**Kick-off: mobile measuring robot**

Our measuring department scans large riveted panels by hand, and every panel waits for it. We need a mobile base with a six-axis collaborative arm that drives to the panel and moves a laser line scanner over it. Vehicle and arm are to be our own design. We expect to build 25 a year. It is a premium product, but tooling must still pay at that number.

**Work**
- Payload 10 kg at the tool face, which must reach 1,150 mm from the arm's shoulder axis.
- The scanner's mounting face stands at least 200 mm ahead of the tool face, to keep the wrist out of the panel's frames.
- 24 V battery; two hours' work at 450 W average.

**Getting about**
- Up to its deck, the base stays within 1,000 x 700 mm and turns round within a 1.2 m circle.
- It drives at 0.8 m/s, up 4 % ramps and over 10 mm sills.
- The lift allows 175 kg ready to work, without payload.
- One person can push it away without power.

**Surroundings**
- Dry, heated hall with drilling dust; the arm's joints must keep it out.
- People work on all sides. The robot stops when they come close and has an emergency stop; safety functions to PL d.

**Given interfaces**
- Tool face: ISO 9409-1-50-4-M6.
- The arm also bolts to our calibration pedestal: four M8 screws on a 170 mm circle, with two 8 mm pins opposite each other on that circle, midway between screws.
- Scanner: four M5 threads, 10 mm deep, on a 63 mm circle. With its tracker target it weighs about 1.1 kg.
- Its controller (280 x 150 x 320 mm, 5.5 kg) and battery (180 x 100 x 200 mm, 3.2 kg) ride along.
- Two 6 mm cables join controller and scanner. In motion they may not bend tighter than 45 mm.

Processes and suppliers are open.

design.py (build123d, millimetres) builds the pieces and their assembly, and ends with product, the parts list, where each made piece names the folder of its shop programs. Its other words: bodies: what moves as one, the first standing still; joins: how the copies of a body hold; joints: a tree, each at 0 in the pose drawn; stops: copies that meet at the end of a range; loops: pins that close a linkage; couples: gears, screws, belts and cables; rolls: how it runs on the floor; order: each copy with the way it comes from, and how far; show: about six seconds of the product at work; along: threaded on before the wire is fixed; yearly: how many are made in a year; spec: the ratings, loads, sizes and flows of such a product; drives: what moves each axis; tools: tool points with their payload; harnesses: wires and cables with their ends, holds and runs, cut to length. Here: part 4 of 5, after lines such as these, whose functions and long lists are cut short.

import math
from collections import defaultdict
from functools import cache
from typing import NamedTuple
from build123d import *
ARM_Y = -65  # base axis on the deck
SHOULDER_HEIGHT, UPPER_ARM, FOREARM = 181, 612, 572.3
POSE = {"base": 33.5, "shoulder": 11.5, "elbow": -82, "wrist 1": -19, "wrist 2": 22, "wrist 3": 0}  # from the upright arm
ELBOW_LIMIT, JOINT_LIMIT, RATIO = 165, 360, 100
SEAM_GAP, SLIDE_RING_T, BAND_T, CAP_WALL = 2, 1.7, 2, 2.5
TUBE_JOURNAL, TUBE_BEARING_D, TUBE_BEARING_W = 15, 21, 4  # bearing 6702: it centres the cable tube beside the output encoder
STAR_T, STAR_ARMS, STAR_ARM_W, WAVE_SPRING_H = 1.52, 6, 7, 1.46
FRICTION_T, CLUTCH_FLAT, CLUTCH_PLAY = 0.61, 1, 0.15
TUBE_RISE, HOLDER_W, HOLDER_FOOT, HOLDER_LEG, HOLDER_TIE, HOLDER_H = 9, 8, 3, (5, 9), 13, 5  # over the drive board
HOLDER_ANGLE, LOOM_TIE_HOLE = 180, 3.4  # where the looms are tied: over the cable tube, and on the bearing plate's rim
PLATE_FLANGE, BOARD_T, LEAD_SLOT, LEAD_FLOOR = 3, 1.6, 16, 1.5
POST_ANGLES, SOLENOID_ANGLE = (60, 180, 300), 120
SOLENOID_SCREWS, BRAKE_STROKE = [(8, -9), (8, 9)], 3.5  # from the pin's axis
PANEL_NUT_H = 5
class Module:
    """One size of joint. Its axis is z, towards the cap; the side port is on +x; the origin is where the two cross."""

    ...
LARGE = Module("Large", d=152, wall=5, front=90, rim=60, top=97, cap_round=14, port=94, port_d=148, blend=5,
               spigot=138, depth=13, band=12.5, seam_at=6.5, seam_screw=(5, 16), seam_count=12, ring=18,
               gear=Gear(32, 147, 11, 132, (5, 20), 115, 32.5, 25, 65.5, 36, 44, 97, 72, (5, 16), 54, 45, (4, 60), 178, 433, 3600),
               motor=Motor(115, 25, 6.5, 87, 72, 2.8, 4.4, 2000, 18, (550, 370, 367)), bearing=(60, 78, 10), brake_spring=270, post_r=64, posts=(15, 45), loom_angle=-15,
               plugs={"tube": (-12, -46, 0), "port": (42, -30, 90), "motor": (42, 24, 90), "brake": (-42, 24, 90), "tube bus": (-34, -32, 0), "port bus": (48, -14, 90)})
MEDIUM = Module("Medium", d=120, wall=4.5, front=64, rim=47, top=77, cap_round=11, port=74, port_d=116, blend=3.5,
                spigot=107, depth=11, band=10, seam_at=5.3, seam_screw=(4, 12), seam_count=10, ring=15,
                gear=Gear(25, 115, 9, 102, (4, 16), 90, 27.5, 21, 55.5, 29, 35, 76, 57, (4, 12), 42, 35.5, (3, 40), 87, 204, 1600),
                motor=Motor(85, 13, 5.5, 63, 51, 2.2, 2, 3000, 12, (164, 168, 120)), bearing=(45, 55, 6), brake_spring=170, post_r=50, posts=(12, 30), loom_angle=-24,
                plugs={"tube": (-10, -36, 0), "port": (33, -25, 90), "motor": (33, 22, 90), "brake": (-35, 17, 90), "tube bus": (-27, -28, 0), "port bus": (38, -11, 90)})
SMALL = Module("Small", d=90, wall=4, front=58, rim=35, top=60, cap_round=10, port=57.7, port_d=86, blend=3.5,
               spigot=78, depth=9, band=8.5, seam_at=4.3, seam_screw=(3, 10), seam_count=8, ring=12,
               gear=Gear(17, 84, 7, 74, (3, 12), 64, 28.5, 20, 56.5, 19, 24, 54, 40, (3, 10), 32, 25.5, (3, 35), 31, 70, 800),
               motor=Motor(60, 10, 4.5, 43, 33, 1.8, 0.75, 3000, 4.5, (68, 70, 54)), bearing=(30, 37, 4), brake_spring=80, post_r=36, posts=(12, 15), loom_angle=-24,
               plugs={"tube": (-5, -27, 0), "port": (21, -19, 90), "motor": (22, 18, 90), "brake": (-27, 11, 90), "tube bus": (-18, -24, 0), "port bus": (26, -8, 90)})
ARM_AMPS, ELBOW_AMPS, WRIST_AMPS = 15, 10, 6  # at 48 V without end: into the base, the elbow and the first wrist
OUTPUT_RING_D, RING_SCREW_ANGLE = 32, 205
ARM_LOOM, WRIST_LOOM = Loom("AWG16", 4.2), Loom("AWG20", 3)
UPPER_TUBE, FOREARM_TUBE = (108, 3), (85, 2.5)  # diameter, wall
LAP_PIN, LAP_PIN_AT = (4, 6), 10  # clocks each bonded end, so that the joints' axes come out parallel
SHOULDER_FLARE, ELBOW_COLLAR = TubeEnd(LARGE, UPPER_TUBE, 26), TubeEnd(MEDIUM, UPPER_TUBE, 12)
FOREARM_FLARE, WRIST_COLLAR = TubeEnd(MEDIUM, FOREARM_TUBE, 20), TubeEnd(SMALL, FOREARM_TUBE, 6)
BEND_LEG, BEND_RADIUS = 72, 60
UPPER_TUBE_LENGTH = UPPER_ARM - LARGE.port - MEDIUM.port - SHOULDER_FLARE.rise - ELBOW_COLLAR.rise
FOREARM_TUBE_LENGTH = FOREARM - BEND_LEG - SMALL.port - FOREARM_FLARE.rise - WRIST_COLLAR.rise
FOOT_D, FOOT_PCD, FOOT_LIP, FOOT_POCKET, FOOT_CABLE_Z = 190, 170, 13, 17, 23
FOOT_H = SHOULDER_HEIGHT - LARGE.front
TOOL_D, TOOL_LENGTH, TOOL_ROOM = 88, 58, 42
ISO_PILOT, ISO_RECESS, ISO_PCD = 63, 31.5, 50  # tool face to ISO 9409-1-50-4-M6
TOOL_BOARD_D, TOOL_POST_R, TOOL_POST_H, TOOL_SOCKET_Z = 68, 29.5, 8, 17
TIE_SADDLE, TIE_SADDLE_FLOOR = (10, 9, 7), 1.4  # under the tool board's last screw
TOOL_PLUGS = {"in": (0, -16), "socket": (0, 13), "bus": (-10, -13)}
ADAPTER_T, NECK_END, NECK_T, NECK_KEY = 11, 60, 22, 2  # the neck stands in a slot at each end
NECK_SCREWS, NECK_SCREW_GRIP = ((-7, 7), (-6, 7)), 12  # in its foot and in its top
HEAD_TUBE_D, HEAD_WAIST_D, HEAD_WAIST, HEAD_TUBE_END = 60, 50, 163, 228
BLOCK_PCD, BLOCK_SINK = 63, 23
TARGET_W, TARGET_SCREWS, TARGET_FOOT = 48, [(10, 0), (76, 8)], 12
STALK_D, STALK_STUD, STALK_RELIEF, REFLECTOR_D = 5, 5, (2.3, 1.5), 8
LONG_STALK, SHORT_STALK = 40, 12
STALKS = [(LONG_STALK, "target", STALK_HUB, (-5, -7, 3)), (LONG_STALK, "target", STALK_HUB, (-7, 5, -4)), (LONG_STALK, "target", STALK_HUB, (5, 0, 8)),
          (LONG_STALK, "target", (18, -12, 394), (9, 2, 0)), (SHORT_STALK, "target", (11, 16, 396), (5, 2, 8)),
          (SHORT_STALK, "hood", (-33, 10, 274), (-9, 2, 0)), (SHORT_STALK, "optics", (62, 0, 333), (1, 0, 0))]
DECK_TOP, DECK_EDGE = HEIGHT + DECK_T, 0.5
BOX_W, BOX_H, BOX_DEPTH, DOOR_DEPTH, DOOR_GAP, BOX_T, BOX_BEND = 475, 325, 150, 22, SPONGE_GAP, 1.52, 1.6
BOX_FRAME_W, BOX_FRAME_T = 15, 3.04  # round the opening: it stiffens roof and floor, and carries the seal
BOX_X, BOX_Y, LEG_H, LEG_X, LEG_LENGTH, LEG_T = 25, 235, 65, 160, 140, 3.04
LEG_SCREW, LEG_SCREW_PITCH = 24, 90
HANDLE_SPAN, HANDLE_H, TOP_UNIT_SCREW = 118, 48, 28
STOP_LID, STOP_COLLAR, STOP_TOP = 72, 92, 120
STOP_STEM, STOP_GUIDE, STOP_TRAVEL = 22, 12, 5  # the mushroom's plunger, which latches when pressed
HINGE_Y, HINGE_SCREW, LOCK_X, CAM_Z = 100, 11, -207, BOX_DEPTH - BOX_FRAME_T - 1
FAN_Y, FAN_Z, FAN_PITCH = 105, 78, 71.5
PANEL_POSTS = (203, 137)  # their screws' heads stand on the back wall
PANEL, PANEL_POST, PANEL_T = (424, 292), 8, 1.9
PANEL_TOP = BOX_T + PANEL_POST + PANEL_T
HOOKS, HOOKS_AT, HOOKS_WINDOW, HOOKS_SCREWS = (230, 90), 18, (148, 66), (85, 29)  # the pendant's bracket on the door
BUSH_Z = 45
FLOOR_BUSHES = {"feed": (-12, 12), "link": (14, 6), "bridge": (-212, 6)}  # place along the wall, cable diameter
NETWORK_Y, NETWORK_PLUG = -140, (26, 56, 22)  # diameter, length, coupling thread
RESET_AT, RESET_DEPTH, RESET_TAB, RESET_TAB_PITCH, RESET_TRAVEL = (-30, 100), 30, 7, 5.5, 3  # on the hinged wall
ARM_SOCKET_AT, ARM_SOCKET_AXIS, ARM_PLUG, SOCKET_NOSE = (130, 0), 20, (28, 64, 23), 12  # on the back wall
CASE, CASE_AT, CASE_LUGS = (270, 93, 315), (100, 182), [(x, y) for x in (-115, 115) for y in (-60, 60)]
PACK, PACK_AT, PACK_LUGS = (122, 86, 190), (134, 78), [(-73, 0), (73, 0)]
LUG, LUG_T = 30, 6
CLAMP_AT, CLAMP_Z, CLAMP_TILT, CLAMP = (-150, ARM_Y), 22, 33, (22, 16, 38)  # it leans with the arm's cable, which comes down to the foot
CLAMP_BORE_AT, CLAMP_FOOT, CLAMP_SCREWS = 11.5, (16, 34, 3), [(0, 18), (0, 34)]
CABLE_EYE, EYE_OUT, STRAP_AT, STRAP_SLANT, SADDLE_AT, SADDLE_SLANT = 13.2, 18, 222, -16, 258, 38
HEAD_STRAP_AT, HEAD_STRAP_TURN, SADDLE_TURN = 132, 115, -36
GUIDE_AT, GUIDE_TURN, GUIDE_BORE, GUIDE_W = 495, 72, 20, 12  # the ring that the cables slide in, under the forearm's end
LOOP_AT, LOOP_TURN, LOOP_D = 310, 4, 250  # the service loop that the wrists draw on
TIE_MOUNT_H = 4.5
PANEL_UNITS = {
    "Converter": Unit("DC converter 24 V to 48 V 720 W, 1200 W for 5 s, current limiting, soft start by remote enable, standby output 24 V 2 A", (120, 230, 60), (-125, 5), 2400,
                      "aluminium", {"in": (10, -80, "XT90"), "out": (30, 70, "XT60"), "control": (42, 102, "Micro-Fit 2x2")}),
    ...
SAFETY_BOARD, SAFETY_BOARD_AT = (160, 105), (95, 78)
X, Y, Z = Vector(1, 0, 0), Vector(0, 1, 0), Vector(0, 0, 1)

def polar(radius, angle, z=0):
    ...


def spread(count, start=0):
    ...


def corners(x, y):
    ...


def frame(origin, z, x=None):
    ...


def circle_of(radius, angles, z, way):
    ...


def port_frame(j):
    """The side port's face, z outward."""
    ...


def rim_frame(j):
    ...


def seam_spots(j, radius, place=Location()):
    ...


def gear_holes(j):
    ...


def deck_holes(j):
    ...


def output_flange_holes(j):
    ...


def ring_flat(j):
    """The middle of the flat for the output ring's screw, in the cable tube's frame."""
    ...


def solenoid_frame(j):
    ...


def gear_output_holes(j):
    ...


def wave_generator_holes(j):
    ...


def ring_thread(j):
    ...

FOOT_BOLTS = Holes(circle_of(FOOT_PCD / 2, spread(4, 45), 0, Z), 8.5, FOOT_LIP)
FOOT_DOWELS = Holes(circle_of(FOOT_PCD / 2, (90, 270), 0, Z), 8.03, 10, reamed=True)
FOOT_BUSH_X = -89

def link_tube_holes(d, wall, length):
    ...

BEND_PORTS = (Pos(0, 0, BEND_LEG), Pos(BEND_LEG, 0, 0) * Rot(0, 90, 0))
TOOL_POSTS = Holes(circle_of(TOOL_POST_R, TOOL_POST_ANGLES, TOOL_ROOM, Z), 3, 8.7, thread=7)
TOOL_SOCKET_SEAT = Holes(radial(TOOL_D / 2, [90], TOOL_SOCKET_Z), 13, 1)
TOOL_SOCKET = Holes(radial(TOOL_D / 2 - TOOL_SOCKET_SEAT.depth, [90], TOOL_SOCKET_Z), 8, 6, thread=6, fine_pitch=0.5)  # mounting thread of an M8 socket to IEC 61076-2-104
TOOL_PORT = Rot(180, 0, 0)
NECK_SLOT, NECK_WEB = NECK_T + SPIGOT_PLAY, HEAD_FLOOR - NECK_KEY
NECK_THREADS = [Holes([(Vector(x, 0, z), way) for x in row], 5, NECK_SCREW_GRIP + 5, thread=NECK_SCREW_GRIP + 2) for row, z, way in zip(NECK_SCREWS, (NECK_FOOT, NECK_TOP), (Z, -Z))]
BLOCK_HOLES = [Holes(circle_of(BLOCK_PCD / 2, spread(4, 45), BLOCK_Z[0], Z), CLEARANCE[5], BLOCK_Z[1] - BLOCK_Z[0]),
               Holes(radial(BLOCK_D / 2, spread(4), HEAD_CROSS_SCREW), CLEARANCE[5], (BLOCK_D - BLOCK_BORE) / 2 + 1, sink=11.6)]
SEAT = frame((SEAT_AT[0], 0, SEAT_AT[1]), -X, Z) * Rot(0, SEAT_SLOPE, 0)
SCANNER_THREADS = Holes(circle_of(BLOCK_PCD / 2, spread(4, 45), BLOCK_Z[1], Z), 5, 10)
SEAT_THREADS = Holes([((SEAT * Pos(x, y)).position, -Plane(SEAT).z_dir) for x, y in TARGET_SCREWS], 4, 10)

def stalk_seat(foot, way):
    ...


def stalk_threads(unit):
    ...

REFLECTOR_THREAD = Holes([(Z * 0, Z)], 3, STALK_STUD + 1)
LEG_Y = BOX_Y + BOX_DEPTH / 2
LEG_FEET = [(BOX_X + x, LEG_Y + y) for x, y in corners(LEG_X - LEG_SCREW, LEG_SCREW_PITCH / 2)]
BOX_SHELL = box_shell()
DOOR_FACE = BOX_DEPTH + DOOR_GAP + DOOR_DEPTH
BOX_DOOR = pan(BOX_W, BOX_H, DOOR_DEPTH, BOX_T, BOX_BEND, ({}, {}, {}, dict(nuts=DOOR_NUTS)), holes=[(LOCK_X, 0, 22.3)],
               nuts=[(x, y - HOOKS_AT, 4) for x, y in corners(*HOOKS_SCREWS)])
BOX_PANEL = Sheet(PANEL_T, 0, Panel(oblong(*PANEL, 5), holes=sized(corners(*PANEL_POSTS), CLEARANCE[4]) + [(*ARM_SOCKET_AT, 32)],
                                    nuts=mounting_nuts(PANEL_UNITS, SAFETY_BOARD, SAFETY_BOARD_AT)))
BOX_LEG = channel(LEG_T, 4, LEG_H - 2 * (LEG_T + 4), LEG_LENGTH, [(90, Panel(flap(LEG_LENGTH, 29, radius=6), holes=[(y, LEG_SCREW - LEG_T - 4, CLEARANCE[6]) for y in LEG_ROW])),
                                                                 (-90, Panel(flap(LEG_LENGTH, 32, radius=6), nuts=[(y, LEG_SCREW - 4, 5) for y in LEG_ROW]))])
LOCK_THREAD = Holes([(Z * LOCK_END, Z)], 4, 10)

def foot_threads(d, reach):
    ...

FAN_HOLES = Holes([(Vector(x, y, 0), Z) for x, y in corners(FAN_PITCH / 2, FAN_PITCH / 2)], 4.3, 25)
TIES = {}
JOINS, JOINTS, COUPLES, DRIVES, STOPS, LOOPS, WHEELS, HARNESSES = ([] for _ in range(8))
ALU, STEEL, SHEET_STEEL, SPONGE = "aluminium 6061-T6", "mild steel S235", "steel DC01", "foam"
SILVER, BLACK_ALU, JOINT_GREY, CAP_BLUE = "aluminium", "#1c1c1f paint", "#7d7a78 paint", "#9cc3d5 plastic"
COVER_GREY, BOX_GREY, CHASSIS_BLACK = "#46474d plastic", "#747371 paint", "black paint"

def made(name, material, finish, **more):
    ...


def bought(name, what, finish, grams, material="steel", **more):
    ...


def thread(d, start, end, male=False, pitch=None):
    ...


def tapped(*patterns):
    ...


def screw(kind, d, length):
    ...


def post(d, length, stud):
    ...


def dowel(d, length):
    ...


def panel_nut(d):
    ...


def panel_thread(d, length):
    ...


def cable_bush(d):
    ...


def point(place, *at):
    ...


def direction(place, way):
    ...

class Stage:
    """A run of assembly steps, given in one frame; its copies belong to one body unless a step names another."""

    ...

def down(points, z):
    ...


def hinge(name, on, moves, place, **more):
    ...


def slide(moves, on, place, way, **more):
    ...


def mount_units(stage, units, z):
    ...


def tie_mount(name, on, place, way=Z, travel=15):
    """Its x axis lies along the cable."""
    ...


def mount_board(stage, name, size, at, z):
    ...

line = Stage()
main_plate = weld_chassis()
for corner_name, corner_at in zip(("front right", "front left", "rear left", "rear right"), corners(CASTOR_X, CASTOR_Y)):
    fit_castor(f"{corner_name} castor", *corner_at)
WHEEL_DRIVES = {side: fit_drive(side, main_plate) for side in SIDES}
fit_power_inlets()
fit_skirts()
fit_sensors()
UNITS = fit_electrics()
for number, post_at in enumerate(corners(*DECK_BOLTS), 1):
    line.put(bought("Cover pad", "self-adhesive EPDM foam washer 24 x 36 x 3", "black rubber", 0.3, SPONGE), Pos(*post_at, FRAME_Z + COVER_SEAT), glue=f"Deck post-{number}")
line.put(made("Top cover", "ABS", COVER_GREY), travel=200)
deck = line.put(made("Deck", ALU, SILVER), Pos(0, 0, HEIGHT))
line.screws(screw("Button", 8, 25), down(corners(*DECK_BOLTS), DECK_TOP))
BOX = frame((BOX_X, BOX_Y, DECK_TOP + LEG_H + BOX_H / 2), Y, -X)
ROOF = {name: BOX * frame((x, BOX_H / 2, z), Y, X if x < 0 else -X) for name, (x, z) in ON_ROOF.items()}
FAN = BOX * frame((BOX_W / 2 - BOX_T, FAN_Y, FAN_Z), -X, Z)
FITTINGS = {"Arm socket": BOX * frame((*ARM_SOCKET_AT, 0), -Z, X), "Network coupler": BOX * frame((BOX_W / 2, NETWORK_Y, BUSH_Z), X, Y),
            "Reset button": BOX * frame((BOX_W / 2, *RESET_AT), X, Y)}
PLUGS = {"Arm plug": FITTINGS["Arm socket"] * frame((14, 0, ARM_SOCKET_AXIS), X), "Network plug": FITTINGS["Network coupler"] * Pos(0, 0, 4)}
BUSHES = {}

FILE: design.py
def fit_box():
    for way in (X, -X):
        line.clinched(made("Box leg", STEEL, CHASSIS_BLACK), BOX_LEG, frame(Vector(BOX_X, LEG_Y, DECK_TOP + LEG_H / 2) + way * LEG_X, -way, Z))
    line.screws(screw("Button", 6, 12), down(LEG_FEET, DECK_TOP), LEG_T)
    box = Stage(BOX)
    shell = box.put(made("Box shell", SHEET_STEEL, BOX_GREY))
    box.put(made("Box frame", STEEL, BOX_GREY), Pos(0, 0, BOX_DEPTH - BOX_FRAME_T), weld=shell)
    box.clinch(shell, BOX_SHELL, inside=True)
    nose, opening, wall = Vector(14, 0, ARM_SOCKET_AXIS), Vector(direction(BOX, Z * 160 + Y * 40)), {name: box.at(place) for name, place in FITTINGS.items()}
    for name, what, finish, grams, d, length, coupling in (
            ("Arm socket", "M23 angled panel socket, 6 pins, 250 V 28 A, rear thread M20 x 1.5", "nickel", 95, 20, 8, thread(ARM_PLUG[2], nose, nose + X * SOCKET_NOSE, True, 1)),
            ("Network coupler", "sealed RJ45 panel coupler, M22 x 1.5", "black plastic", 30, 22, 24, thread(NETWORK_PLUG[2], Z * 4, Z * (4 + SOCKET_NOSE), True, 1.5))):
        wall[name].put(bought(name, what, finish, grams, threads=[*panel_thread(d, length), coupling]), travel=50)
        wall[name].step([wall[name].copy(panel_nut(d), Pos(0, 0, -BOX_T - PANEL_NUT_H))], -Z, 45, then=opening)
    for x, y in corners(*PANEL_POSTS):
        box.put(post(4, PANEL_POST, 8), frame((x, y, BOX_T + PANEL_POST), -Z), travel=160)
    box.screws(screw("Button", 4, 8), [(Vector(x, y, 0), Z) for x, y in corners(*PANEL_POSTS)])
    box.clinched(made("Box panel", SHEET_STEEL, "zinc steel"), BOX_PANEL, Pos(0, 0, BOX_T + PANEL_POST), travel=160)
    box.lock_nuts(4, corners(*PANEL_POSTS), PANEL_TOP)
    reset, what = wall["Reset button"], "panel push button 22 mm, momentary, flush, 5 A"
    barrel, button = reset.step([reset.copy(bought("Reset body", what, "stainless steel", 28.8, "stainless steel 304", threads=[thread(22, Z * 0, Z * -16, True, 1)])),
                                 reset.copy(bought("Reset button", what, "stainless steel", 4.8, "stainless steel 304"), body="reset button")], Z, 50)
    slide("reset button", "base", reset.place, -Z, range=[0, RESET_TRAVEL], holds_by=[barrel, button])
    reset.step([reset.copy(bought("Reset nut", what, "nickel", 5, "nickel brass", threads=[thread(22, Z * -2, Z * -5, pitch=1)]), Pos(0, 0, 2 - BOX_T))], -Z, 45, then=opening)
    handle, stop, bridge = map(box.at, ROOF.values())
    grip, feet, station = foot_threads(6, HANDLE_SPAN / 2), foot_threads(4, TOP_UNIT_SCREW), "emergency stop station 86 x 86, latching 40 mm head, pull to release, 2 NC, 24 V 3 A"
    handle.put(bought("Handle", f"bridge handle {HANDLE_SPAN}, M6 inserts", "black plastic", 60, "PA6-GF30", threads=tapped(grip)))
    handle.screws(screw("Button", 6, 12), grip.spots, BOX_T, travel=30)
    _, collar, mushroom = stop.step([stop.copy(bought("Stop base", station, "black plastic", 110, "PC", threads=tapped(feet))),
                                     stop.copy(bought("Stop lid", station, "#e8d21c plastic", 90, "PC")),
                                     stop.copy(bought("Stop button", station, "#c0281e plastic", 20, "PC"), body="stop button")], Z, 40)
    slide("stop button", "base", stop.place * Pos(0, 0, STOP_COLLAR), -Z, range=[0, STOP_TRAVEL], holds_by=[collar, mushroom])
    STOPS.append({"joint": "stop button", "at": STOP_TRAVEL, "between": [mushroom, collar]})
    stop.screws(screw("Button", 4, 8), feet.spots, BOX_T, travel=30)
    bridge.put(bought("Wireless bridge", "wireless network bridge, powered over its network cable, 5 W", "white plastic", 220, "ABS", threads=tapped(feet)))
    bridge.screws(screw("Button", 4, 8), feet.spots, BOX_T, travel=30)
    box.at(FAN).put(bought("Fan", "fan 80 x 80 x 25, 12 V 2 W, with finger guard", "black plastic", 80, "PBT-GF30"), way=(X + Z).normalized(), travel=180)
    box.at(FAN).screws(screw("Button", 4, 35), FAN_HOLES.spots, BOX_T)
    box.at(FAN).lock_nuts(4, corners(FAN_PITCH / 2, FAN_PITCH / 2), FAN_HOLES.depth)
    for name, (x, d) in FLOOR_BUSHES.items():
        place = frame((x, -BOX_H / 2, BUSH_Z), -Y)
        BUSHES[name] = box.at(BOX * place).put(cable_bush(d), travel=20, snap=shell), BOX * place
    line.take("control box", box)
    line.at(BOX).screws(screw("Button", 5, 8), [(Vector(x, -BOX_H / 2, BOX_DEPTH / 2 + z), -Y) for x, z in corners(LEG_X + LEG_SCREW, LEG_SCREW_PITCH / 2)], BOX_T, travel=30)
    for name, what, finish, grams, d, pitch in (("Arm plug", "M23 cable plug, 6 pins, screened", "nickel", 110, ARM_PLUG[2], 1),
                                                ("Network plug", "sealed RJ45 cable plug with coupling ring", "black plastic", 25, NETWORK_PLUG[2], 1.5)):
        line.at(PLUGS[name]).put(bought(name, what, finish, grams, threads=[thread(d, Z * 0, Z * SOCKET_NOSE, pitch=pitch)]), travel=20)
    tie_mount("bridge network", shell, BOX * frame((-75, BOX_T - BOX_H / 2, 118), Y, X))
    mount_board(line.at(BOX), "Safety board", SAFETY_BOARD, SAFETY_BOARD_AT, PANEL_TOP)
    return mount_units(line.at(BOX), PANEL_UNITS, PANEL_TOP)


def hang_door():
    box, door, lock = line.at(BOX), Stage(BOX, "door"), Pos(LOCK_X, 0, DOOR_FACE)
    box.put(bought("Door seal", "self-adhesive soft EPDM foam tape 6 x 3", "black rubber", 4, SPONGE), Pos(0, 0, BOX_DEPTH), glue="Box frame-1")
    door.clinched(made("Box door", SHEET_STEEL, BOX_GREY), BOX_DOOR, Pos(0, 0, DOOR_FACE) * Rot(180, 0, 0), inside=True)
    bracket = door.at(BOX * Pos(0, HOOKS_AT, DOOR_FACE))
    bracket.put(made("Pendant bracket", SHEET_STEEL, BOX_GREY))
    bracket.screws(screw("Button", 4, 8), down(corners(*HOOKS_SCREWS), PANEL_T))
    what = "quarter-turn lock M22 with detent"
    body, spindle = door.step([door.copy(bought("Lock body", what, "black plastic", 25, "PA6", threads=panel_thread(22, 24)), lock),
                               door.copy(bought("Lock spindle", what, "blackened steel", 32, threads=tapped(LOCK_THREAD)), lock, "lock")], Z, 50)
    door.put(panel_nut(22), lock * Pos(0, 0, -BOX_T - PANEL_NUT_H), -Z)
    door.put(bought("Lock cam", "cam with ramped edges for quarter-turn lock, square 8", "zinc steel", 4.7), lock, -Z, body="lock")
    door.at(BOX * lock, "lock").screws(screw("Button", 4, 8), LOCK_THREAD.spots)
    line.steps += [{"group": "door", "steps": door.steps}, {"put": ["@door"], "path": [direction(BOX, X * 14), direction(BOX, Z * 80)]}]
    for y in (-HINGE_Y, HINGE_Y):
        leaf, what = line.at(BOX * Pos(BOX_W / 2, y, BOX_DEPTH + DOOR_GAP / 2)), "stop hinge 40 x 36, opens 120 degrees"
        leaf.step([leaf.copy(bought("Fixed leaf", what, "blackened steel", 16)), leaf.copy(bought("Door leaf", what, "blackened steel", 14), body="door")], X, 30)
        for side, on in ((-1, "base"), (1, "door")):
            leaf.screws(screw("Button", 3, 5), [(Vector(2, step, side * HINGE_SCREW), -X) for step in (-12, 12)], body=on)
    hinge("door", "base", "door", BOX * frame((BOX_W / 2 + 3.8, 0, BOX_DEPTH + DOOR_GAP / 2), Y), range=[0, 120], after={"lock": 90})
    hinge("lock", "door", "lock", BOX * lock, range=[0, 90], holds_by=[body, spindle])


def fit_deck_units():
    controller = bought("Scanner controller", "laser scanner controller 24 V 60 W in moulded case", "#1b1b1e plastic", 5500, "ABS")
    pack = bought("Scanner battery", "lithium battery pack 24 V 15 Ah with protection circuit, thermistor, 5 A fuse, switch and charging socket", "#111113 plastic", 3200, "ABS")
    for piece, at, lugs in ((controller, CASE_AT, CASE_LUGS), (pack, PACK_AT, PACK_LUGS)):
        on_deck = line.at(Pos(*at, DECK_TOP))
        on_deck.put(piece, travel=420)
        on_deck.screws(screw("Button", 6, 16), down(lugs, LUG_T))
    for name, place in (("scanner network", Pos(40, 30)), ("head cable", Pos(55, 4) * Rot(0, 0, 8))):
        tie_mount(name, "Scanner controller-1", Pos(*CASE_AT, DECK_TOP + CASE[2]) * place)
    line.put(bought("Cable clamp", "split cable clamp for cable 8 mm on an angle foot", SILVER, 50, "aluminium"), Pos(*CLAMP_AT, DECK_TOP))
    line.at(Pos(*CLAMP_AT, DECK_TOP)).screws(screw("Button", 4, 12), down(CLAMP_SCREWS, CLAMP_FOOT[2]), travel=60)


# ================================================================ the arm goes together
class Joint(NamedTuple):
    module: Module
    case: Location  # the housing's frame
    output: Location  # the same, turned with the output
    case_body: str
    output_body: str
    peak: float
    speed: float


def plugged(j):
    """From a housing's frame to the output frame of the like module that sits in its port."""
    return port_frame(j) * Pos(0, 0, j.front)


def arm_joints():
    turn = {name: Rot(0, 0, angle) for name, angle in POSE.items()}
    quarter, half, behind = Rot(0, 0, 90), Rot(0, 0, 180), plugged(SMALL).inverse()
    foot = Pos(0, ARM_Y, DECK_TOP + SHOULDER_HEIGHT)
    base = foot * quarter.inverse() * turn["base"]
    shoulder = base * plugged(LARGE) * half * turn["shoulder"]
    elbow = shoulder * Pos(UPPER_ARM, 0, 0)
    wrist_1 = elbow * turn["elbow"] * Pos(FOREARM, 0, -MEDIUM.front - BEND_LEG) * Rot(0, 180, 0)
    wrist_2 = wrist_1 * half * turn["wrist 1"] * behind
    wrist_3 = wrist_2 * quarter * turn["wrist 2"] * behind
    return {"base": Joint(LARGE, base, foot, "shoulder link", "base", 330, 120),
            "shoulder": Joint(LARGE, shoulder, base * plugged(LARGE), "upper arm", "shoulder link", 330, 120),
            "elbow": Joint(MEDIUM, elbow * half, elbow * turn["elbow"], "upper arm", "forearm", 150, 180),
            "wrist 1": Joint(SMALL, wrist_1, wrist_2 * plugged(SMALL), "forearm", "wrist 1 link", 56, 180),
            "wrist 2": Joint(SMALL, wrist_2, wrist_3 * plugged(SMALL), "wrist 1 link", "wrist 2 link", 56, 180),
            "wrist 3": Joint(SMALL, wrist_3, wrist_3 * turn["wrist 3"], "wrist 2 link", "tool", 56, 180)}


ARM, INSIDE = arm_joints(), {}


def build_joint(name):
    """Builds one joint aside, from the stator to the output encoder, and lists its axis and drive."""
    j, case, output, case_body, output_body, peak, speed = ARM[name]
    g, m, size, rotor_body, pin_body = j.gear, j.motor, j.name, f"{name} rotor", f"{name} brake pin"
    gear = f"strain wave reducer, light high-torque hollow unit {g.size} with crossed roller bearing and seals, {RATIO} to 1, {g.rated} N m, peak {g.peak}"
    motor = f"frameless torque motor {m.od} x {m.stack}, bore {m.bore}, peak {m.torque} N m at {m.amps} A, 48 V, wound for {m.rpm} rpm"
    bearing = f"ball bearing {j.journal} x {j.bearing_od} x {j.bearing_w}, sealed, clearance C4"  # the warm aluminium shaft takes most of that play up
    solenoid = "brake solenoid 12 V 3 W with spring-loaded blocking pin"
    stage = Stage(case, case_body)
    out, spin = stage.at(output, output_body), stage.at(case, rotor_body)
    housing = stage.put(made(f"{size} housing", "aluminium A356", JOINT_GREY))
    stator, winding = stage.step([stage.copy(bought(f"{size} stator", motor, "steel", m.grams[0])), stage.copy(bought(f"{size} winding", motor, "copper", m.grams[1], "copper"))], -Z, 130)
    JOINS.append([stator, housing, "glue"])
    _, flexspline, wave = stage.step([stage.copy(bought(f"{size} gear case", gear, "grey steel", round(0.7 * g.grams))),
                                      out.copy(bought(f"{size} gear output", gear, "bright steel", round(0.21 * g.grams), threads=tapped(gear_output_holes(j)))),
                                      spin.copy(bought(f"{size} wave generator", gear, "bright steel", round(0.09 * g.grams), threads=tapped(wave_generator_holes(j))))], -Z, 90)
    stage.screws(screw("Cap", *g.screw), gear_holes(j).spots, g.flange, travel=40)
    stage.put(made(f"{size} slide ring", "acetal (POM)", "light grey plastic"), Pos(0, 0, j.face), -Z, press=housing)  # a light fit; the next link keeps it in
    front = Stage(output * Pos(0, 0, -j.front), output_body)
    flange = front.put(made(f"{size} output flange", ALU, SILVER))
    pipe = front.at(case * Rot(0, 0, RING_SCREW_ANGLE)).put(made(f"{size} cable tube", ALU, SILVER), Pos(0, 0, -j.front - j.depth), glue=flange)
    liner = bought("Tube bush", "flanged polymer bush 12 x 13 x 3, flange 17 x 0.5", "grey plastic", 0.2, "PA6")
    front.put(liner, frame(Z * -j.depth, -Z), -Z, 20, press=pipe)
    stage.take(f"{name} output", front, -Z, round(j.tube_length))
    stage.at(front.place, output_body).screws(screw("Cap", *g.out_screw), output_flange_holes(j)[0].spots, -j.out_sink, travel=30)
    shaft_stage = Stage(case, rotor_body)
    shaft = shaft_stage.put(made(f"{size} motor shaft", "aluminium 7075-T6", SILVER), Pos(0, 0, j.input))
    rotor = shaft_stage.put(bought(f"{size} rotor", motor, "nickel", m.grams[2]), glue=shaft)
    stage.take(f"{name} shaft", shaft_stage)
    plate = stage.put(made(f"{size} bearing plate", ALU, SILVER), Pos(0, 0, j.plate))
    grams = j.bearing_w * (j.bearing_od ** 2 - j.journal ** 2) / 480
    inner, outer = stage.step([spin.copy(bought(f"{size} inner race", bearing, "bright steel", round(grams))), stage.copy(bought(f"{size} outer race", bearing, "bright steel", round(grams)))], Z, 90)
    JOINS.extend([[inner, shaft, "press"], [outer, plate, "glue"]])
    stage.screws(post(3, j.posts[0], 8), deck_holes(j).spots, PLATE_FLANGE, travel=80)  # the plate is clamped where the bearing has centred it
    steady, seat = f"ball bearing 6702, {TUBE_JOURNAL} x {TUBE_BEARING_D} x {TUBE_BEARING_W}, shielded", Pos(0, 0, j.tube_bearing)
    inner, outer = stage.step([out.copy(bought("Tube inner race", steady, "bright steel", 1.5), seat), spin.copy(bought("Tube outer race", steady, "bright steel", 2), seat)], Z, 90)
    JOINS.extend([[inner, pipe, "glue"], [outer, shaft, "press"]])
    spin.put(bought(f"{size} wave spring", f"wave spring washer for shaft {j.journal}, {j.brake_spring} N at its fitted height of 1.5", "blackened steel", round(j.journal ** 2 / 1500, 1), "spring steel"))
    washer = made(f"{size} friction washer", "phosphor bronze", "bronze")
    spin.put(washer, Pos(0, 0, j.star - FRICTION_T))
    spin.put(made(f"{size} star wheel", "stainless spring steel 301", "stainless steel"), Pos(0, 0, j.star))
    spin.put(washer, Pos(0, 0, j.star + STAR_T))
    spin.put(bought(f"{size} motor encoder ring", f"reflective optical code ring {2 * j.hub_r:g} with index, centred on a bolted hub with pilot {TUBE_BEARING_D}", "stainless steel", round(j.hub_r ** 2 / 20), "aluminium"))
    spin.screws(screw("Cap", *g.in_screw), circle_of(g.in_pcd / 2, spread(6), j.hub_seat, -Z))
    out.put(made("Ring spacer", ALU, SILVER), seat)
    brake = stage.at(case * solenoid_frame(j))
    coil, pin = brake.step([brake.copy(bought("Solenoid", solenoid, "zinc steel", 14)), brake.copy(bought("Brake pin", solenoid, "bright steel", 3), body=pin_body)], Z, 80)
    brake.screws(screw("Cap", 2.5, 4), down(SOLENOID_SCREWS, 1.5), travel=60)
    board = stage.put(made(f"{size} drive board", "FR4", "green"), Pos(0, 0, j.board))
    stage.screws(post(3, j.posts[1], 8), circle_of(j.post_r, [angle for angle in POST_ANGLES if angle != HOLDER_ANGLE], j.board_top, -Z), travel=60)
    ring = f"absolute magnetic encoder ring {OUTPUT_RING_D} on set screw hub, bore {TUBE_JOURNAL}"
    stage.put(bought(f"{size} output encoder ring", ring, "nickel", 16, threads=tapped(ring_thread(j))), body=output_body)
    stage.screws("Ring screw", ring_thread(j).spots, 6 + ring_flat(j).X - OUTPUT_RING_D / 2, travel=9, body=output_body)
    out.put(liner, Pos(0, 0, j.board_top + TUBE_RISE), press=pipe)
    holder = stage.put(made(f"{size} loom holder", "PA12", "black plastic"), Pos(0, 0, j.board_top) * Rot(0, 0, HOLDER_ANGLE))
    stage.screws(post(3, j.posts[1] - HOLDER_FOOT, 8), circle_of(j.post_r, [HOLDER_ANGLE], j.board_top, -Z), HOLDER_FOOT, travel=60)
    carried = name in ("base", "shoulder")  # these two housings ride on their own outputs
    limit = ELBOW_LIMIT if name == "elbow" else JOINT_LIMIT
    hinge(name, *((output_body, case_body) if carried else (case_body, output_body)), case, range=[-limit - POSE[name], limit - POSE[name]])
    hinge(rotor_body, case_body, rotor_body, case)
    slide(pin_body, case_body, brake.place, -Z, range=[0, BRAKE_STROKE], holds_by=[coil, pin])
    COUPLES.append({"follows": rotor_body, "drive": name, "ratio": RATIO if carried else -RATIO, "between": [wave, flexspline], "unit": True})
    DRIVES.append({"joint": name, "by": [stator, rotor], "rated": g.rated, "peak": peak, "speed": speed, "brake": True})
    INSIDE[name] = {"housing": housing, "winding": winding, "solenoid": coil, "board": board, "plate": plate, "holder": holder}
    return stage


def build_tube(name, place, body, first, last, length):
    """A link's tube with its two ends, bonded and pinned; z runs along it from the first port's face."""
    stage = Stage(place, body)
    pipe = stage.put(made(name, ALU, SILVER), Pos(0, 0, first[1].rise))
    stage.put(made(first[0], ALU, SILVER), way=-Z, glue=pipe)
    stage.put(made(last[0], ALU, SILVER), Pos(0, 0, first[1].rise + length + last[1].rise) * Rot(180, 0, 0), glue=pipe)
    for (at, way), (ring, _) in zip(link_tube_holes(*first[1].tube, length).spots, (first, last)):
        stage.put(dowel(*LAP_PIN), frame(at + Z * first[1].rise, way), -way, 20, press=f"{ring}-1")
    return stage


def close_seam(stage, j, owner):
    """Radial screws round a port, and the rubber band over them; the stage stands in the port's frame."""
    stage.screws(screw("Sunk", *j.seam_screw), seam_spots(j, j.port_d / 2), -0.2)
    return stage.stretch(made(f"{j.name} band", "rubber EPDM", "black rubber"), Pos(0, 0, -j.band), owner)


def port_of(stage, name):
    return stage.at(ARM[name].case * port_frame(ARM[name].module), ARM[name].case_body)


FOOT = Pos(0, ARM_Y, DECK_TOP)
BEND = ARM["elbow"].output * Pos(0, 0, -MEDIUM.front - BEND_LEG)
TOOL_BACK = ARM["wrist 3"].output * Pos(0, 0, -SMALL.front) * TOOL_PORT
TOOL = TOOL_BACK * Pos(0, 0, TOOL_LENGTH)
TOOL_BOARD = Pos(0, 0, TOOL_ROOM - TOOL_POST_H) * Rot(0, 180, 0)
TOOL_SADDLE = TOOL_BOARD * Pos(0, -TOOL_POST_R, BOARD_T)
STRAP = ARM["shoulder"].case * frame((STRAP_AT, 0, 0), X, Vector(0, 0.42, -0.91))
SADDLE, LOOP, GUIDE = (BEND * frame((at, 0, 0), X, -Z) * Rot(0, 0, -turn) for at, turn in ((SADDLE_AT, SADDLE_TURN), (LOOP_AT, LOOP_TURN), (GUIDE_AT, GUIDE_TURN)))
HEAD_STRAP = TOOL * Pos(0, 0, HEAD_STRAP_AT) * Rot(0, 0, HEAD_STRAP_TURN)


def fit_arm():
    def seam(stage, name):
        close_seam(port_of(stage, name), ARM[name].module, INSIDE[name]["housing"])

    root = Stage(ARM["base"].case)
    root.take("base joint", build_joint("base"))
    root.at(ARM["shoulder"].case).take("shoulder joint", build_joint("shoulder"))
    seam(root, "base")
    for at, _ in FOOT_DOWELS.spots:
        line.at(FOOT).put(dowel(8, 20), Pos(at - Z * 12), press=deck)
    foot = line.at(FOOT).put(made("Foot", ALU, SILVER))
    line.at(FOOT).screws(screw("Cap", 8, 25), [(at, -Z) for at, _ in FOOT_BOLTS.spots], FOOT_LIP)
    entry = FOOT * frame((FOOT_BUSH_X, 0, FOOT_CABLE_Z), -X)
    BUSHES["foot"] = line.at(entry).put(cable_bush(8), travel=20, press=foot), entry
    line.take("arm root", root)
    close_seam(line.at(FOOT * Pos(0, 0, FOOT_H)), LARGE, foot)
    port = port_of(line, "shoulder")
    port.take("upper tube", build_tube("Upper tube", port.place, "upper arm", ("Shoulder flare", SHOULDER_FLARE), ("Elbow collar", ELBOW_COLLAR), UPPER_TUBE_LENGTH))
    seam(line, "shoulder")
    port.take("elbow joint", build_joint("elbow"))
    seam(line, "elbow")
    bend = line.at(BEND, "forearm").put(made("Elbow bend", "aluminium A356", JOINT_GREY), way=-Z)
    close_seam(line.at(BEND * BEND_PORTS[0], "forearm"), MEDIUM, bend)
    port = line.at(BEND * BEND_PORTS[1], "forearm")
    port.take("forearm tube", build_tube("Forearm tube", port.place, "forearm", ("Forearm flare", FOREARM_FLARE), ("Wrist collar", WRIST_COLLAR), FOREARM_TUBE_LENGTH))
    close_seam(port, MEDIUM, bend)
    for name in ("wrist 1", "wrist 2", "wrist 3"):
        line.at(ARM[name].case).take(f"{name} joint", build_joint(name), -X)
        seam(line, name)
    nose = Stage(TOOL_BACK, "tool")
    flange = nose.put(made("Tool flange", ALU, SILVER))
    nose.screws(post(3, TOOL_POST_H, 6), TOOL_POSTS.spots, travel=60)
    nose.put(made("Tool board", "FR4", "green"), TOOL_BOARD, -Z)
    nose.screws(screw("Cap", 3, 6), TOOL_POSTS.spots[:-1], TOOL_POST_H + BOARD_T, travel=50)
    nose.put(bought("Tie saddle", "cable tie saddle for an M3 screw", "white plastic", 0.4, "PA6"), TOOL_SADDLE, -Z)
    nose.screws(screw("Cap", 3, 8), TOOL_POSTS.spots[-1:], TOOL_POST_H + BOARD_T + TIE_SADDLE_FLOOR, travel=50)
    mounting = thread(TOOL_SOCKET.d, Z * 0, Z * -TOOL_SOCKET.depth, True, TOOL_SOCKET.fine_pitch)
    nose.screws(bought("Tool socket", "M8 panel socket, 8 pins, 30 V 1.5 A, mounting thread M8 x 0.5", "nickel", 6, "brass", threads=[mounting]), TOOL_SOCKET.spots, travel=20)
    line.at(TOOL_BACK).take("tool flange", nose)
    close_seam(line.at(TOOL_BACK * TOOL_PORT, "tool"), SMALL, flange)
    for name, (j, case, _, body, *_) in ARM.items():
        lid = Stage(case, body)
        cap = lid.put(made(f"{j.name} cap", "PA12", CAP_BLUE))
        lid.put(made(f"{j.name} gasket", SPONGE, "black rubber"), rim_frame(j), -Z, glue=cap)
        line.at(case).take(f"{name} cap", lid, travel=70)
        line.at(case, body).screws(screw("Cap", 3, 8), circle_of(j.post_r, POST_ANGLES, j.post_top, -Z), CAP_WALL, travel=25)

def fit_head():
    stem = line.at(TOOL, "tool")
    pinned = Stage(TOOL, "tool")
    adapter = pinned.put(made("Head adapter", ALU, BLACK_ALU))
    pinned.put(dowel(6, 12), Pos(0, ISO_PCD / 2, -5), -Z, press=adapter)
    pinned.put(made("Head neck", ALU, BLACK_ALU))
    neck_screw = screw("Cap", 5, NECK_SCREW_GRIP + NECK_WEB)
    pinned.screws(neck_screw, NECK_THREADS[0].spots, NECK_WEB, travel=30)
    stem.take("head adapter", pinned)
    stem.screws(screw("Cap", 6, 20), circle_of(ISO_PCD / 2, spread(4, 45), ADAPTER_T, -Z))
    stem.put(made("Head tube", ALU, BLACK_ALU))
    stem.screws(neck_screw, NECK_THREADS[1].spots, NECK_WEB, travel=200)
    head, what = Stage(TOOL, "tool"), "laser line scanner 24 V 15 W"
    seats = tapped(SEAT_THREADS)
    head.step([head.copy(bought("Line scanner", what, "#2a262d plastic", 600, "aluminium", threads=tapped(SCANNER_THREADS, stalk_threads("hood")) + seats[:1])),
               head.copy(bought("Scanner rim", what, SILVER, 90, "aluminium")),
               head.copy(bought("Scanner optics", what, "#1d1c24 plastic", 260, "aluminium", threads=tapped(stalk_threads("optics")) + seats[1:])),
               head.copy(bought("Scanner lamp", what, "#2fae4a plastic", 5, "PC"))], Z, 50)
    head.put(made("Head block", ALU, BLACK_ALU), way=-Z)
    head.screws(screw("Cap", 5, 25), BLOCK_HOLES[0].spots, -BLOCK_SINK, travel=60)
    target = "six-degree-of-freedom tracker target with prisms and infrared LEDs, 24 V 2 W"
    head.put(bought("Tracker target", target, "#26252a plastic", 160, "aluminium", threads=tapped(stalk_threads("target"))), way=Plane(SEAT).z_dir)
    head.screws(screw("Cap", 4, 20), SEAT_THREADS.spots, TARGET_FOOT, travel=80)
    reflector = bought("Reflector", f"tracker reflector ball {REFLECTOR_D}, M3", "blackened steel", 2, threads=tapped(REFLECTOR_THREAD))
    for length, _, foot, way in STALKS:
        prong, studs = head.at(TOOL * stalk_seat(foot, way)), [thread(3, Z * z, Z * (z + out * STALK_STUD), male=True) for z, out in ((0, -1), (length, 1))]
        prong.put(made("Long stalk" if length == LONG_STALK else "Short stalk", "free-cutting steel 11SMnPb30", "blackened steel", threads=studs), travel=20)
        prong.put(reflector, Pos(0, 0, length), travel=20)
    stem.take("head", head, travel=200)
    stem.screws(screw("Sunk", 5, 25), BLOCK_HOLES[1].spots, -0.2)
    what = "rubber cable strap with latching split eye, for tube {}"
    line.at(STRAP, "upper arm").stretch(bought("Cable strap", what.format(UPPER_TUBE[0]), "black rubber", 8, "rubber EPDM"), Location(), "Upper tube-1")
    line.at(HEAD_STRAP, "tool").stretch(bought("Head strap", what.format(HEAD_TUBE_D), "black rubber", 5, "rubber EPDM"), Location(), "Head tube-1")
    saddle = bought("Cable saddle", "self-adhesive cable clip with latching split eye", "black plastic", 8, "PA6")
    ring = bought("Cable guide", f"self-adhesive cable guide ring, bore {GUIDE_BORE}", "black plastic", 12, "PA6")
    for piece, place in ((made("Loop guide", "PA12", "black plastic"), LOOP), (saddle, SADDLE), (ring, GUIDE)):
        line.at(place, "forearm").put(piece, way=X, travel=30, glue="Forearm tube-1")


fit_arm()
fit_head()
fit_deck_units()
UNITS |= fit_box()
hang_door()


# ================================================================ wiring
# Rails
#   24 V, 40 A   battery (50 A fuse inside), two-pole isolator, fuse block; arm and wheels work in turn
#   24 V, 20 A   charging socket, and the pack's fuse and blocking diode: the socket is dead without a charger
#   24 V, 22 A   outlet 25 A, twin contactor, wheel controller; 48 A for the seconds of peak torque
#   24 V, 3.7 A  outlet 5 A, vehicle board: computer with camera 1.8, router 0.4, wheel controller's logic 0.1; its fuse 1.5 A: lights 1.2, sonars 0.12
#   24 V, 2.4 A  outlet 4 A, safety controller: itself and its signals 0.4, laser scanners 2 x 0.3, contactor coils 2 x 0.3 and 2 x 0.4
#   24 V, 34 A   outlet 35 A, feed cable, converter in the box; 56 A for 5 s
#   48 V, 15 A   converter (25 A for 5 s), arm contactor, safety board, arm cable, and from board to board to the elbow
#   48 V, 6 A    fuse 8 A on the elbow's board, and on through the wrists to the tool board
#   24 V, 1.5 A  converter's standby output: safety board's logic; its fuse 2 A: arm computer
#   12 V, 3.3 V  made on each board: gate drivers, brake solenoids, fan, tool socket; controllers and encoders
#   24 V, 2.5 A  scanner battery, scanner controller, head cable, and from the scanner to the tracker target
# Loads
#   joint motors and brake solenoids   their joint's drive board, J3 and J4; both encoders are read by chips on that board
#   wheel motors                       wheel controller, motor cables; their brakes and encoders: the screened encoder cables; strut solenoids: the lock cables
#   laser scanners                     safety controller: supply, fields and stop outputs; their range data go by Ethernet through the router to the vehicle computer
#   contactors, wheels' torque-off     safety controller, two outputs each; depth camera: vehicle computer; lights and sonars: vehicle board
#   fan, braking resistor              safety board, J11 and J4; the resistor stays on the arm's side when the contactor opens
#   stop button, reset button          safety controller, through the safety board and the link cable
# Every stop drops both guard signals and the wheels' run signal, and arm and wheels brake under power; half a second later both torque-off
# signals drop, and the wheels' brakes with them.
#   Field stop (a laser scanner) does not latch. The arm holds under power while both of its processors report it still; if one does not, its contactor
#   opens. Work goes on by itself once the fields have been clear for 2 s.
#   Emergency stop (category 1) opens all four contactor coils after that half second, and latches. The reset button only clears the latch, and may be
#   pressed from within the fields; power returns once they have been clear for 2 s and the mirror contacts show the contactors open.
# The wheels are freed only while both processors report the arm folded.
# To push the vehicle, lift the lever on each wheel's brake. That needs no power; its switch opens the brake's circuit, and the controller will not drive.
CUT_LENGTHS = {
    "base motor": [115], "shoulder motor": [115], "elbow motor": [100], "wrist 1 motor": [75], "wrist 2 motor": [75], "wrist 3 motor": [75],
    "base brake": [35], "shoulder brake": [35], "elbow brake": [32], "wrist 1 brake": [29], "wrist 2 brake": [29], "wrist 3 brake": [29], "tool socket": [30],
    "base to shoulder": [216], "shoulder to elbow": [545], "elbow to wrist": [715], "wrist 1 to wrist 2": [160], "wrist 2 to wrist 3": [160], "wrist to tool": [178],
    "battery": [54, 158], "main": [330], "charging": [54, 163], "drive supply": [145], "switched drive supply": [125], "logic supply": [250], "contactor coils": [210],
    "safety supply": [140], "wheel stop": [135], "rear scanner data": [335], "front scanner data": [545],
    "right motor cable": [405], "right encoder cable": [365], "right lock cable": [255], "left motor cable": [300], "left encoder cable": [375], "left lock cable": [170],
    "vehicle computer bus": [110], "router bus": [90], "safety controller bus": [130], "wheel controller bus": [105], "router network": [165], "camera": [630],
    "rear scanner": [435], "front scanner": [430], "side light-1": [330], "side light-2": [200], "end light-1": [345], "end light-2": [205, 330],
    "sonar-1": [70, 375], "sonar-2": [70, 425], "sonar-3": [70, 575], "sonar-4": [70, 495],
    "feed tail": [142], "feed": [23, 265], "link tail": [240], "link": [35, 250], "48 V": [105], "switched 48 V": [115], "arm contactor coils": [90],
    "converter control": [190], "stop button": [50], "reset button": [165], "fan": [90], "arm computer bus": [140], "braking resistor": [125], "arm outlet": [120],
    "bus outlet": [85], "bridge network": [190, 235, 590], "scanner patch": [190], "scanner network": [735, 560], "scanner supply": [345],
    "arm cable": [810, 56, 35, 252], "head cable": [440, 430, 800, 768, 1460, 121], "target lead": [135]}
FORK_LENGTHS = {"Large tube": (66, 58), "Large port": (76, 57), "Medium tube": (52, 52), "Medium port": (67, 49), "Small tube": (35, 40), "Small port": (54, 47),
                "Tool": (42, 35)}  # from the tie to the supply's plug and to the bus's


def harness(name, after, first, last, way=(), wires=(), cable=None, holds=None, lengths=None, **run):
    """A harness from end a to end b; way lists the points and holds between them."""
    lengths = iter(lengths or CUT_LENGTHS[name])
    via, holds = ["a", next(lengths)], holds or {}
    if name in TIES:
        mount, place = TIES[name]
        holds["tie"] = {"tie": mount, "at": point(place, 0, 0, TIE_MOUNT_H + (cable["d"] / 2 + ("cover" in run) if cable else 6.2)), "along": direction(place, X)}
    for stop in way:
        via += [stop, next(lengths)] if isinstance(stop, str) else [list(stop)]
    HARNESSES.append({"name": name, "after": after, "ends": {"a": first, "b": last}, "holds": holds, "runs": [{"via": via + ["b"], **run}],
                      "wires": [[net, f"a.{pin}", f"b.{pin}", size, amps] for pin, (net, size, amps) in enumerate(wires, 1) if net],
                      "cables": [{"from": "a", "to": "b", **cable}] if cable else []})
    return HARNESSES[-1]


def cored(kind, d, *cores):
    return {"kind": kind, "d": d, "cores": [[net, str(pin), str(pin), colour, amps] for pin, (net, colour, amps) in enumerate(cores, 1)]}


def pair(plus, size, amps, minus="GND", kind="silicone"):
    return [(plus, f"{size} red {kind}", amps), (minus, f"{size} black {kind}", amps)]


def power_pair(plus, size, amps, minus="GND", kind="silicone"):
    """Pin 1 of the power plugs is the minus pole."""
    return pair(plus, size, amps, minus, kind)[::-1]


TORSION_WIRE = "PTFE flex"  # thin, slippery and finely stranded, for the looms that twist in the joints
BUS_PAIR = [("BUS_A", f"AWG26 white {TORSION_WIRE}", 0.05), ("BUS_B", f"AWG26 blue {TORSION_WIRE}", 0.05)]


def points(place, *spots):
    return [point(place, *spot) for spot in spots]


def header(board, number, **more):
    return {"board": board, "ref": f"J{number}", **more}


def end(on, by, place, at, out, row, **more):
    return {"on": on, "by": by, "at": point(place, *at), "out": direction(place, out), "row": direction(place, row), **more}


def socket(name, which, **more):
    copy, place, unit = UNITS[name]
    x, y, kind = unit.sockets[which]
    return end(copy, kind, place, (x, y, unit.size[2] + 3), Z, X, keyed="by label and reach", **more)


def bush(name):
    copy, place = BUSHES[name]
    return {"by": copy, "at": point(place, 0, 0, 1), "along": direction(place, Z)}


def over_plug(j, name):
    x, y, _ = j.plugs[name]
    return x, y, j.board_top + (15 if "bus" in name else 19.5 if j is SMALL else 29)


class Fork(NamedTuple):
    """Where a loom is tied, and parts for a board's supply and bus headers: the plugs, the way from each to the tie, the tie, and the way on from there."""
    plugs: list
    ways: list
    lengths: list
    tie: dict
    onward: list


def joint_fork(name, side, into_link=False, after=None, **more):
    """On the tube side the loom is tied to the holder and goes through the cable tube. On the port side it is tied along the bearing plate's rim, and goes
    in a loop into a link or the next joint's tube. after: the step at which it is plugged and tied, if not when it is laid."""
    j, case, *_ = ARM[name]
    names, gap, when = (side, f"{side} bus"), (j.sleeve + j.port - j.depth) / 2, {"after": after} if after else {}
    plugs = [header(INSIDE[name]["board"], list(j.plugs).index(plug) + 1, keyed="by label and reach", **when, **more) for plug in names]
    tops = [over_plug(j, plug) for plug in names]
    if side == "tube":
        ways, onward = [[(x / 2, y / 2, max(z, j.board_top + HOLDER_TIE + 7))] for x, y, z in tops], [(0, 0, j.board_top), (0, 0, -j.front - j.depth)]
        on, at, along = "holder", (0, 0, j.board_top + HOLDER_TIE), Z
    else:
        at, loop = polar(j.room - 1 + (WRIST_LOOM if j is SMALL else ARM_LOOM).d / 2, j.loom_angle, j.deck + PLATE_FLANGE / 2), j.spigot / 10
        on, along = "plate", polar(1, j.loom_angle - 90)
        ways = [[(x + 6, y, z), (j.board_flat + 5, at.Y + 1.2 * loop, j.board_top + 3), at + (Z / 2 - along) * 0.8 * loop] for x, y, z in tops]
        onward = [at + (along - Z + X / 4) * loop, *([(j.port + 10, at.Y, 0)] if into_link else [(gap, 0.9 * at.Y, 0), (gap - 2, at.Y / 3, 0)])]
    tie = {"tie": INSIDE[name][on], "at": point(case, *at), "along": direction(case, along), **when}
    return Fork(plugs, [points(case, *way) for way in ways], FORK_LENGTHS[f"{j.name} {side}"], tie, points(case, *onward))


def bus_branch(loom, side, fork):
    loom["ends"][f"bus {side}"] = fork.plugs[1]
    loom["runs"].append({"via": [f"bus {side}", fork.lengths[1], *fork.ways[1], f"fork {side}"], "cover": "twisted"})


def wire_arm():
    board = {name: parts["board"] for name, parts in INSIDE.items()}
    for name, (j, case, *_) in ARM.items():
        (x, y, z), gap, size = over_plug(j, "motor"), (j.room + j.port - j.depth) / 2, {LARGE: "AWG16", MEDIUM: "AWG18", SMALL: "AWG22"}[j]
        start = (j.shoulder_d / 2 - 1, 0, j.shoulder + j.motor.overhang / 2 + 0.5)
        harness(f"{name} motor", board[name], end(INSIDE[name]["winding"], "lead", case, start, X, Y, pitch=3.2), header(board[name], 3, fitted_in_place=True),
                points(case, (j.room - 4, 0, start[2] + 1), (gap, 2, j.deck + 1), (j.board_flat + 6, 0.5 * y, j.board_top + 2), (x + 6, y, z)),
                [(f"PHASE_{phase}", f"{size} {colour} silicone", j.motor.amps) for phase, colour in zip("UVW", ("brown", "black", "grey"))])
        x, y, _ = j.plugs["brake"]
        harness(f"{name} brake", board[name], end(INSIDE[name]["solenoid"], "lead", case * solenoid_frame(j), (6.5, 3, 22), Z, X, pitch=1.5), header(board[name], 4),
                points(case, (x + 5, y + 6, j.board_top + 17)), pair("+12V", "AWG26", 0.25, "BRAKE"))

    def link(name, after, first, last, size, amps, way=(), plus="+48V"):
        """A supply pair and a bus pair, each twisted, laid up together. One end is fitted on the bench; the other's plugs pass the cable tube or link as the two go together."""
        loom = harness(name, after, first.plugs[0], last.plugs[0], [*first.ways[0], "fork a", *first.onward, *way, *last.onward[::-1], "fork b", *last.ways[0][::-1]],
                       power_pair(plus, size.wire, amps, kind=TORSION_WIRE), holds={"fork a": first.tie, "fork b": last.tie},
                       lengths=[first.lengths[0], *CUT_LENGTHS[name], last.lengths[0]], cover="twisted")
        bus_branch(loom, "a", first)
        bus_branch(loom, "b", last)
        loom["wires"] += [[net, f"bus a.{pin}", f"bus b.{pin}", *wire] for pin, (net, *wire) in enumerate(BUS_PAIR, 1)]

    link("base to shoulder", INSIDE["base"]["holder"], joint_fork("shoulder", "tube", after="@shoulder joint"), joint_fork("base", "port"), ARM_LOOM, ARM_AMPS)
    link("shoulder to elbow", INSIDE["elbow"]["holder"], joint_fork("shoulder", "port", True, "@elbow joint"), joint_fork("elbow", "port", True), ARM_LOOM, ELBOW_AMPS)
    link("elbow to wrist", INSIDE["wrist 1"]["holder"], joint_fork("elbow", "tube", after="@wrist 1 joint"), joint_fork("wrist 1", "port", True), WRIST_LOOM, WRIST_AMPS,
         points(BEND, (18, 0, 18), (BEND_LEG, 0, 0)), "+48V_WRIST>+48V")
    for near, far, share in (("wrist 1", "wrist 2", 0.75), ("wrist 2", "wrist 3", 0.55)):
        link(f"{near} to {far}", INSIDE[far]["holder"], joint_fork(near, "tube", after=f"@{far} joint"), joint_fork(far, "port"), WRIST_LOOM, round(share * WRIST_AMPS, 1))
    saddle = TOOL_BACK * TOOL_SADDLE
    tool = Fork([header("Tool board-1", number) for number in (1, 3)], [points(TOOL_BACK, (6, -16, 11.5), (14, -24, 18)), points(TOOL_BACK, (13, -15, 18), (17, -24, 21))],
                FORK_LENGTHS["Tool"], {"tie": "Tie saddle-1", "at": point(saddle, 0, 0, TIE_SADDLE[2] + WRIST_LOOM.d / 2), "along": direction(saddle, X)},
                points(TOOL_BACK, (-18, -22, 23), (-16, -5, 20), (0, 0, SMALL.depth)))
    link("wrist to tool", "Tool socket-1", joint_fork("wrist 3", "tube", after="@tool flange")._replace(onward=[]), tool, WRIST_LOOM, 0.3)
    outlet = TOOL_PLUGS["socket"][1]
    tool_nets = zip(("AI_2", "AI_3", "DI_1", "DI_0", "+12V", "DO_1", "DO_0", "GND"), ("white", "brown", "green", "yellow", "grey", "pink", "blue", "red"))
    harness("tool socket", "Tool socket-1", end("Tool socket-1", "lead", TOOL_BACK, (0, TOOL_D / 2 - TOOL_SOCKET_SEAT.depth - TOOL_SOCKET.depth, TOOL_SOCKET_Z), -Y, -X, pitch=1), header("Tool board-1", 2, fitted_in_place=True),
            points(TOOL_BACK, (0, outlet + 6, TOOL_SOCKET_Z)), [(net, f"AWG28 {colour} PTFE", 0.6 if k > 3 else 0.01) for k, (net, colour) in enumerate(tool_nets)])
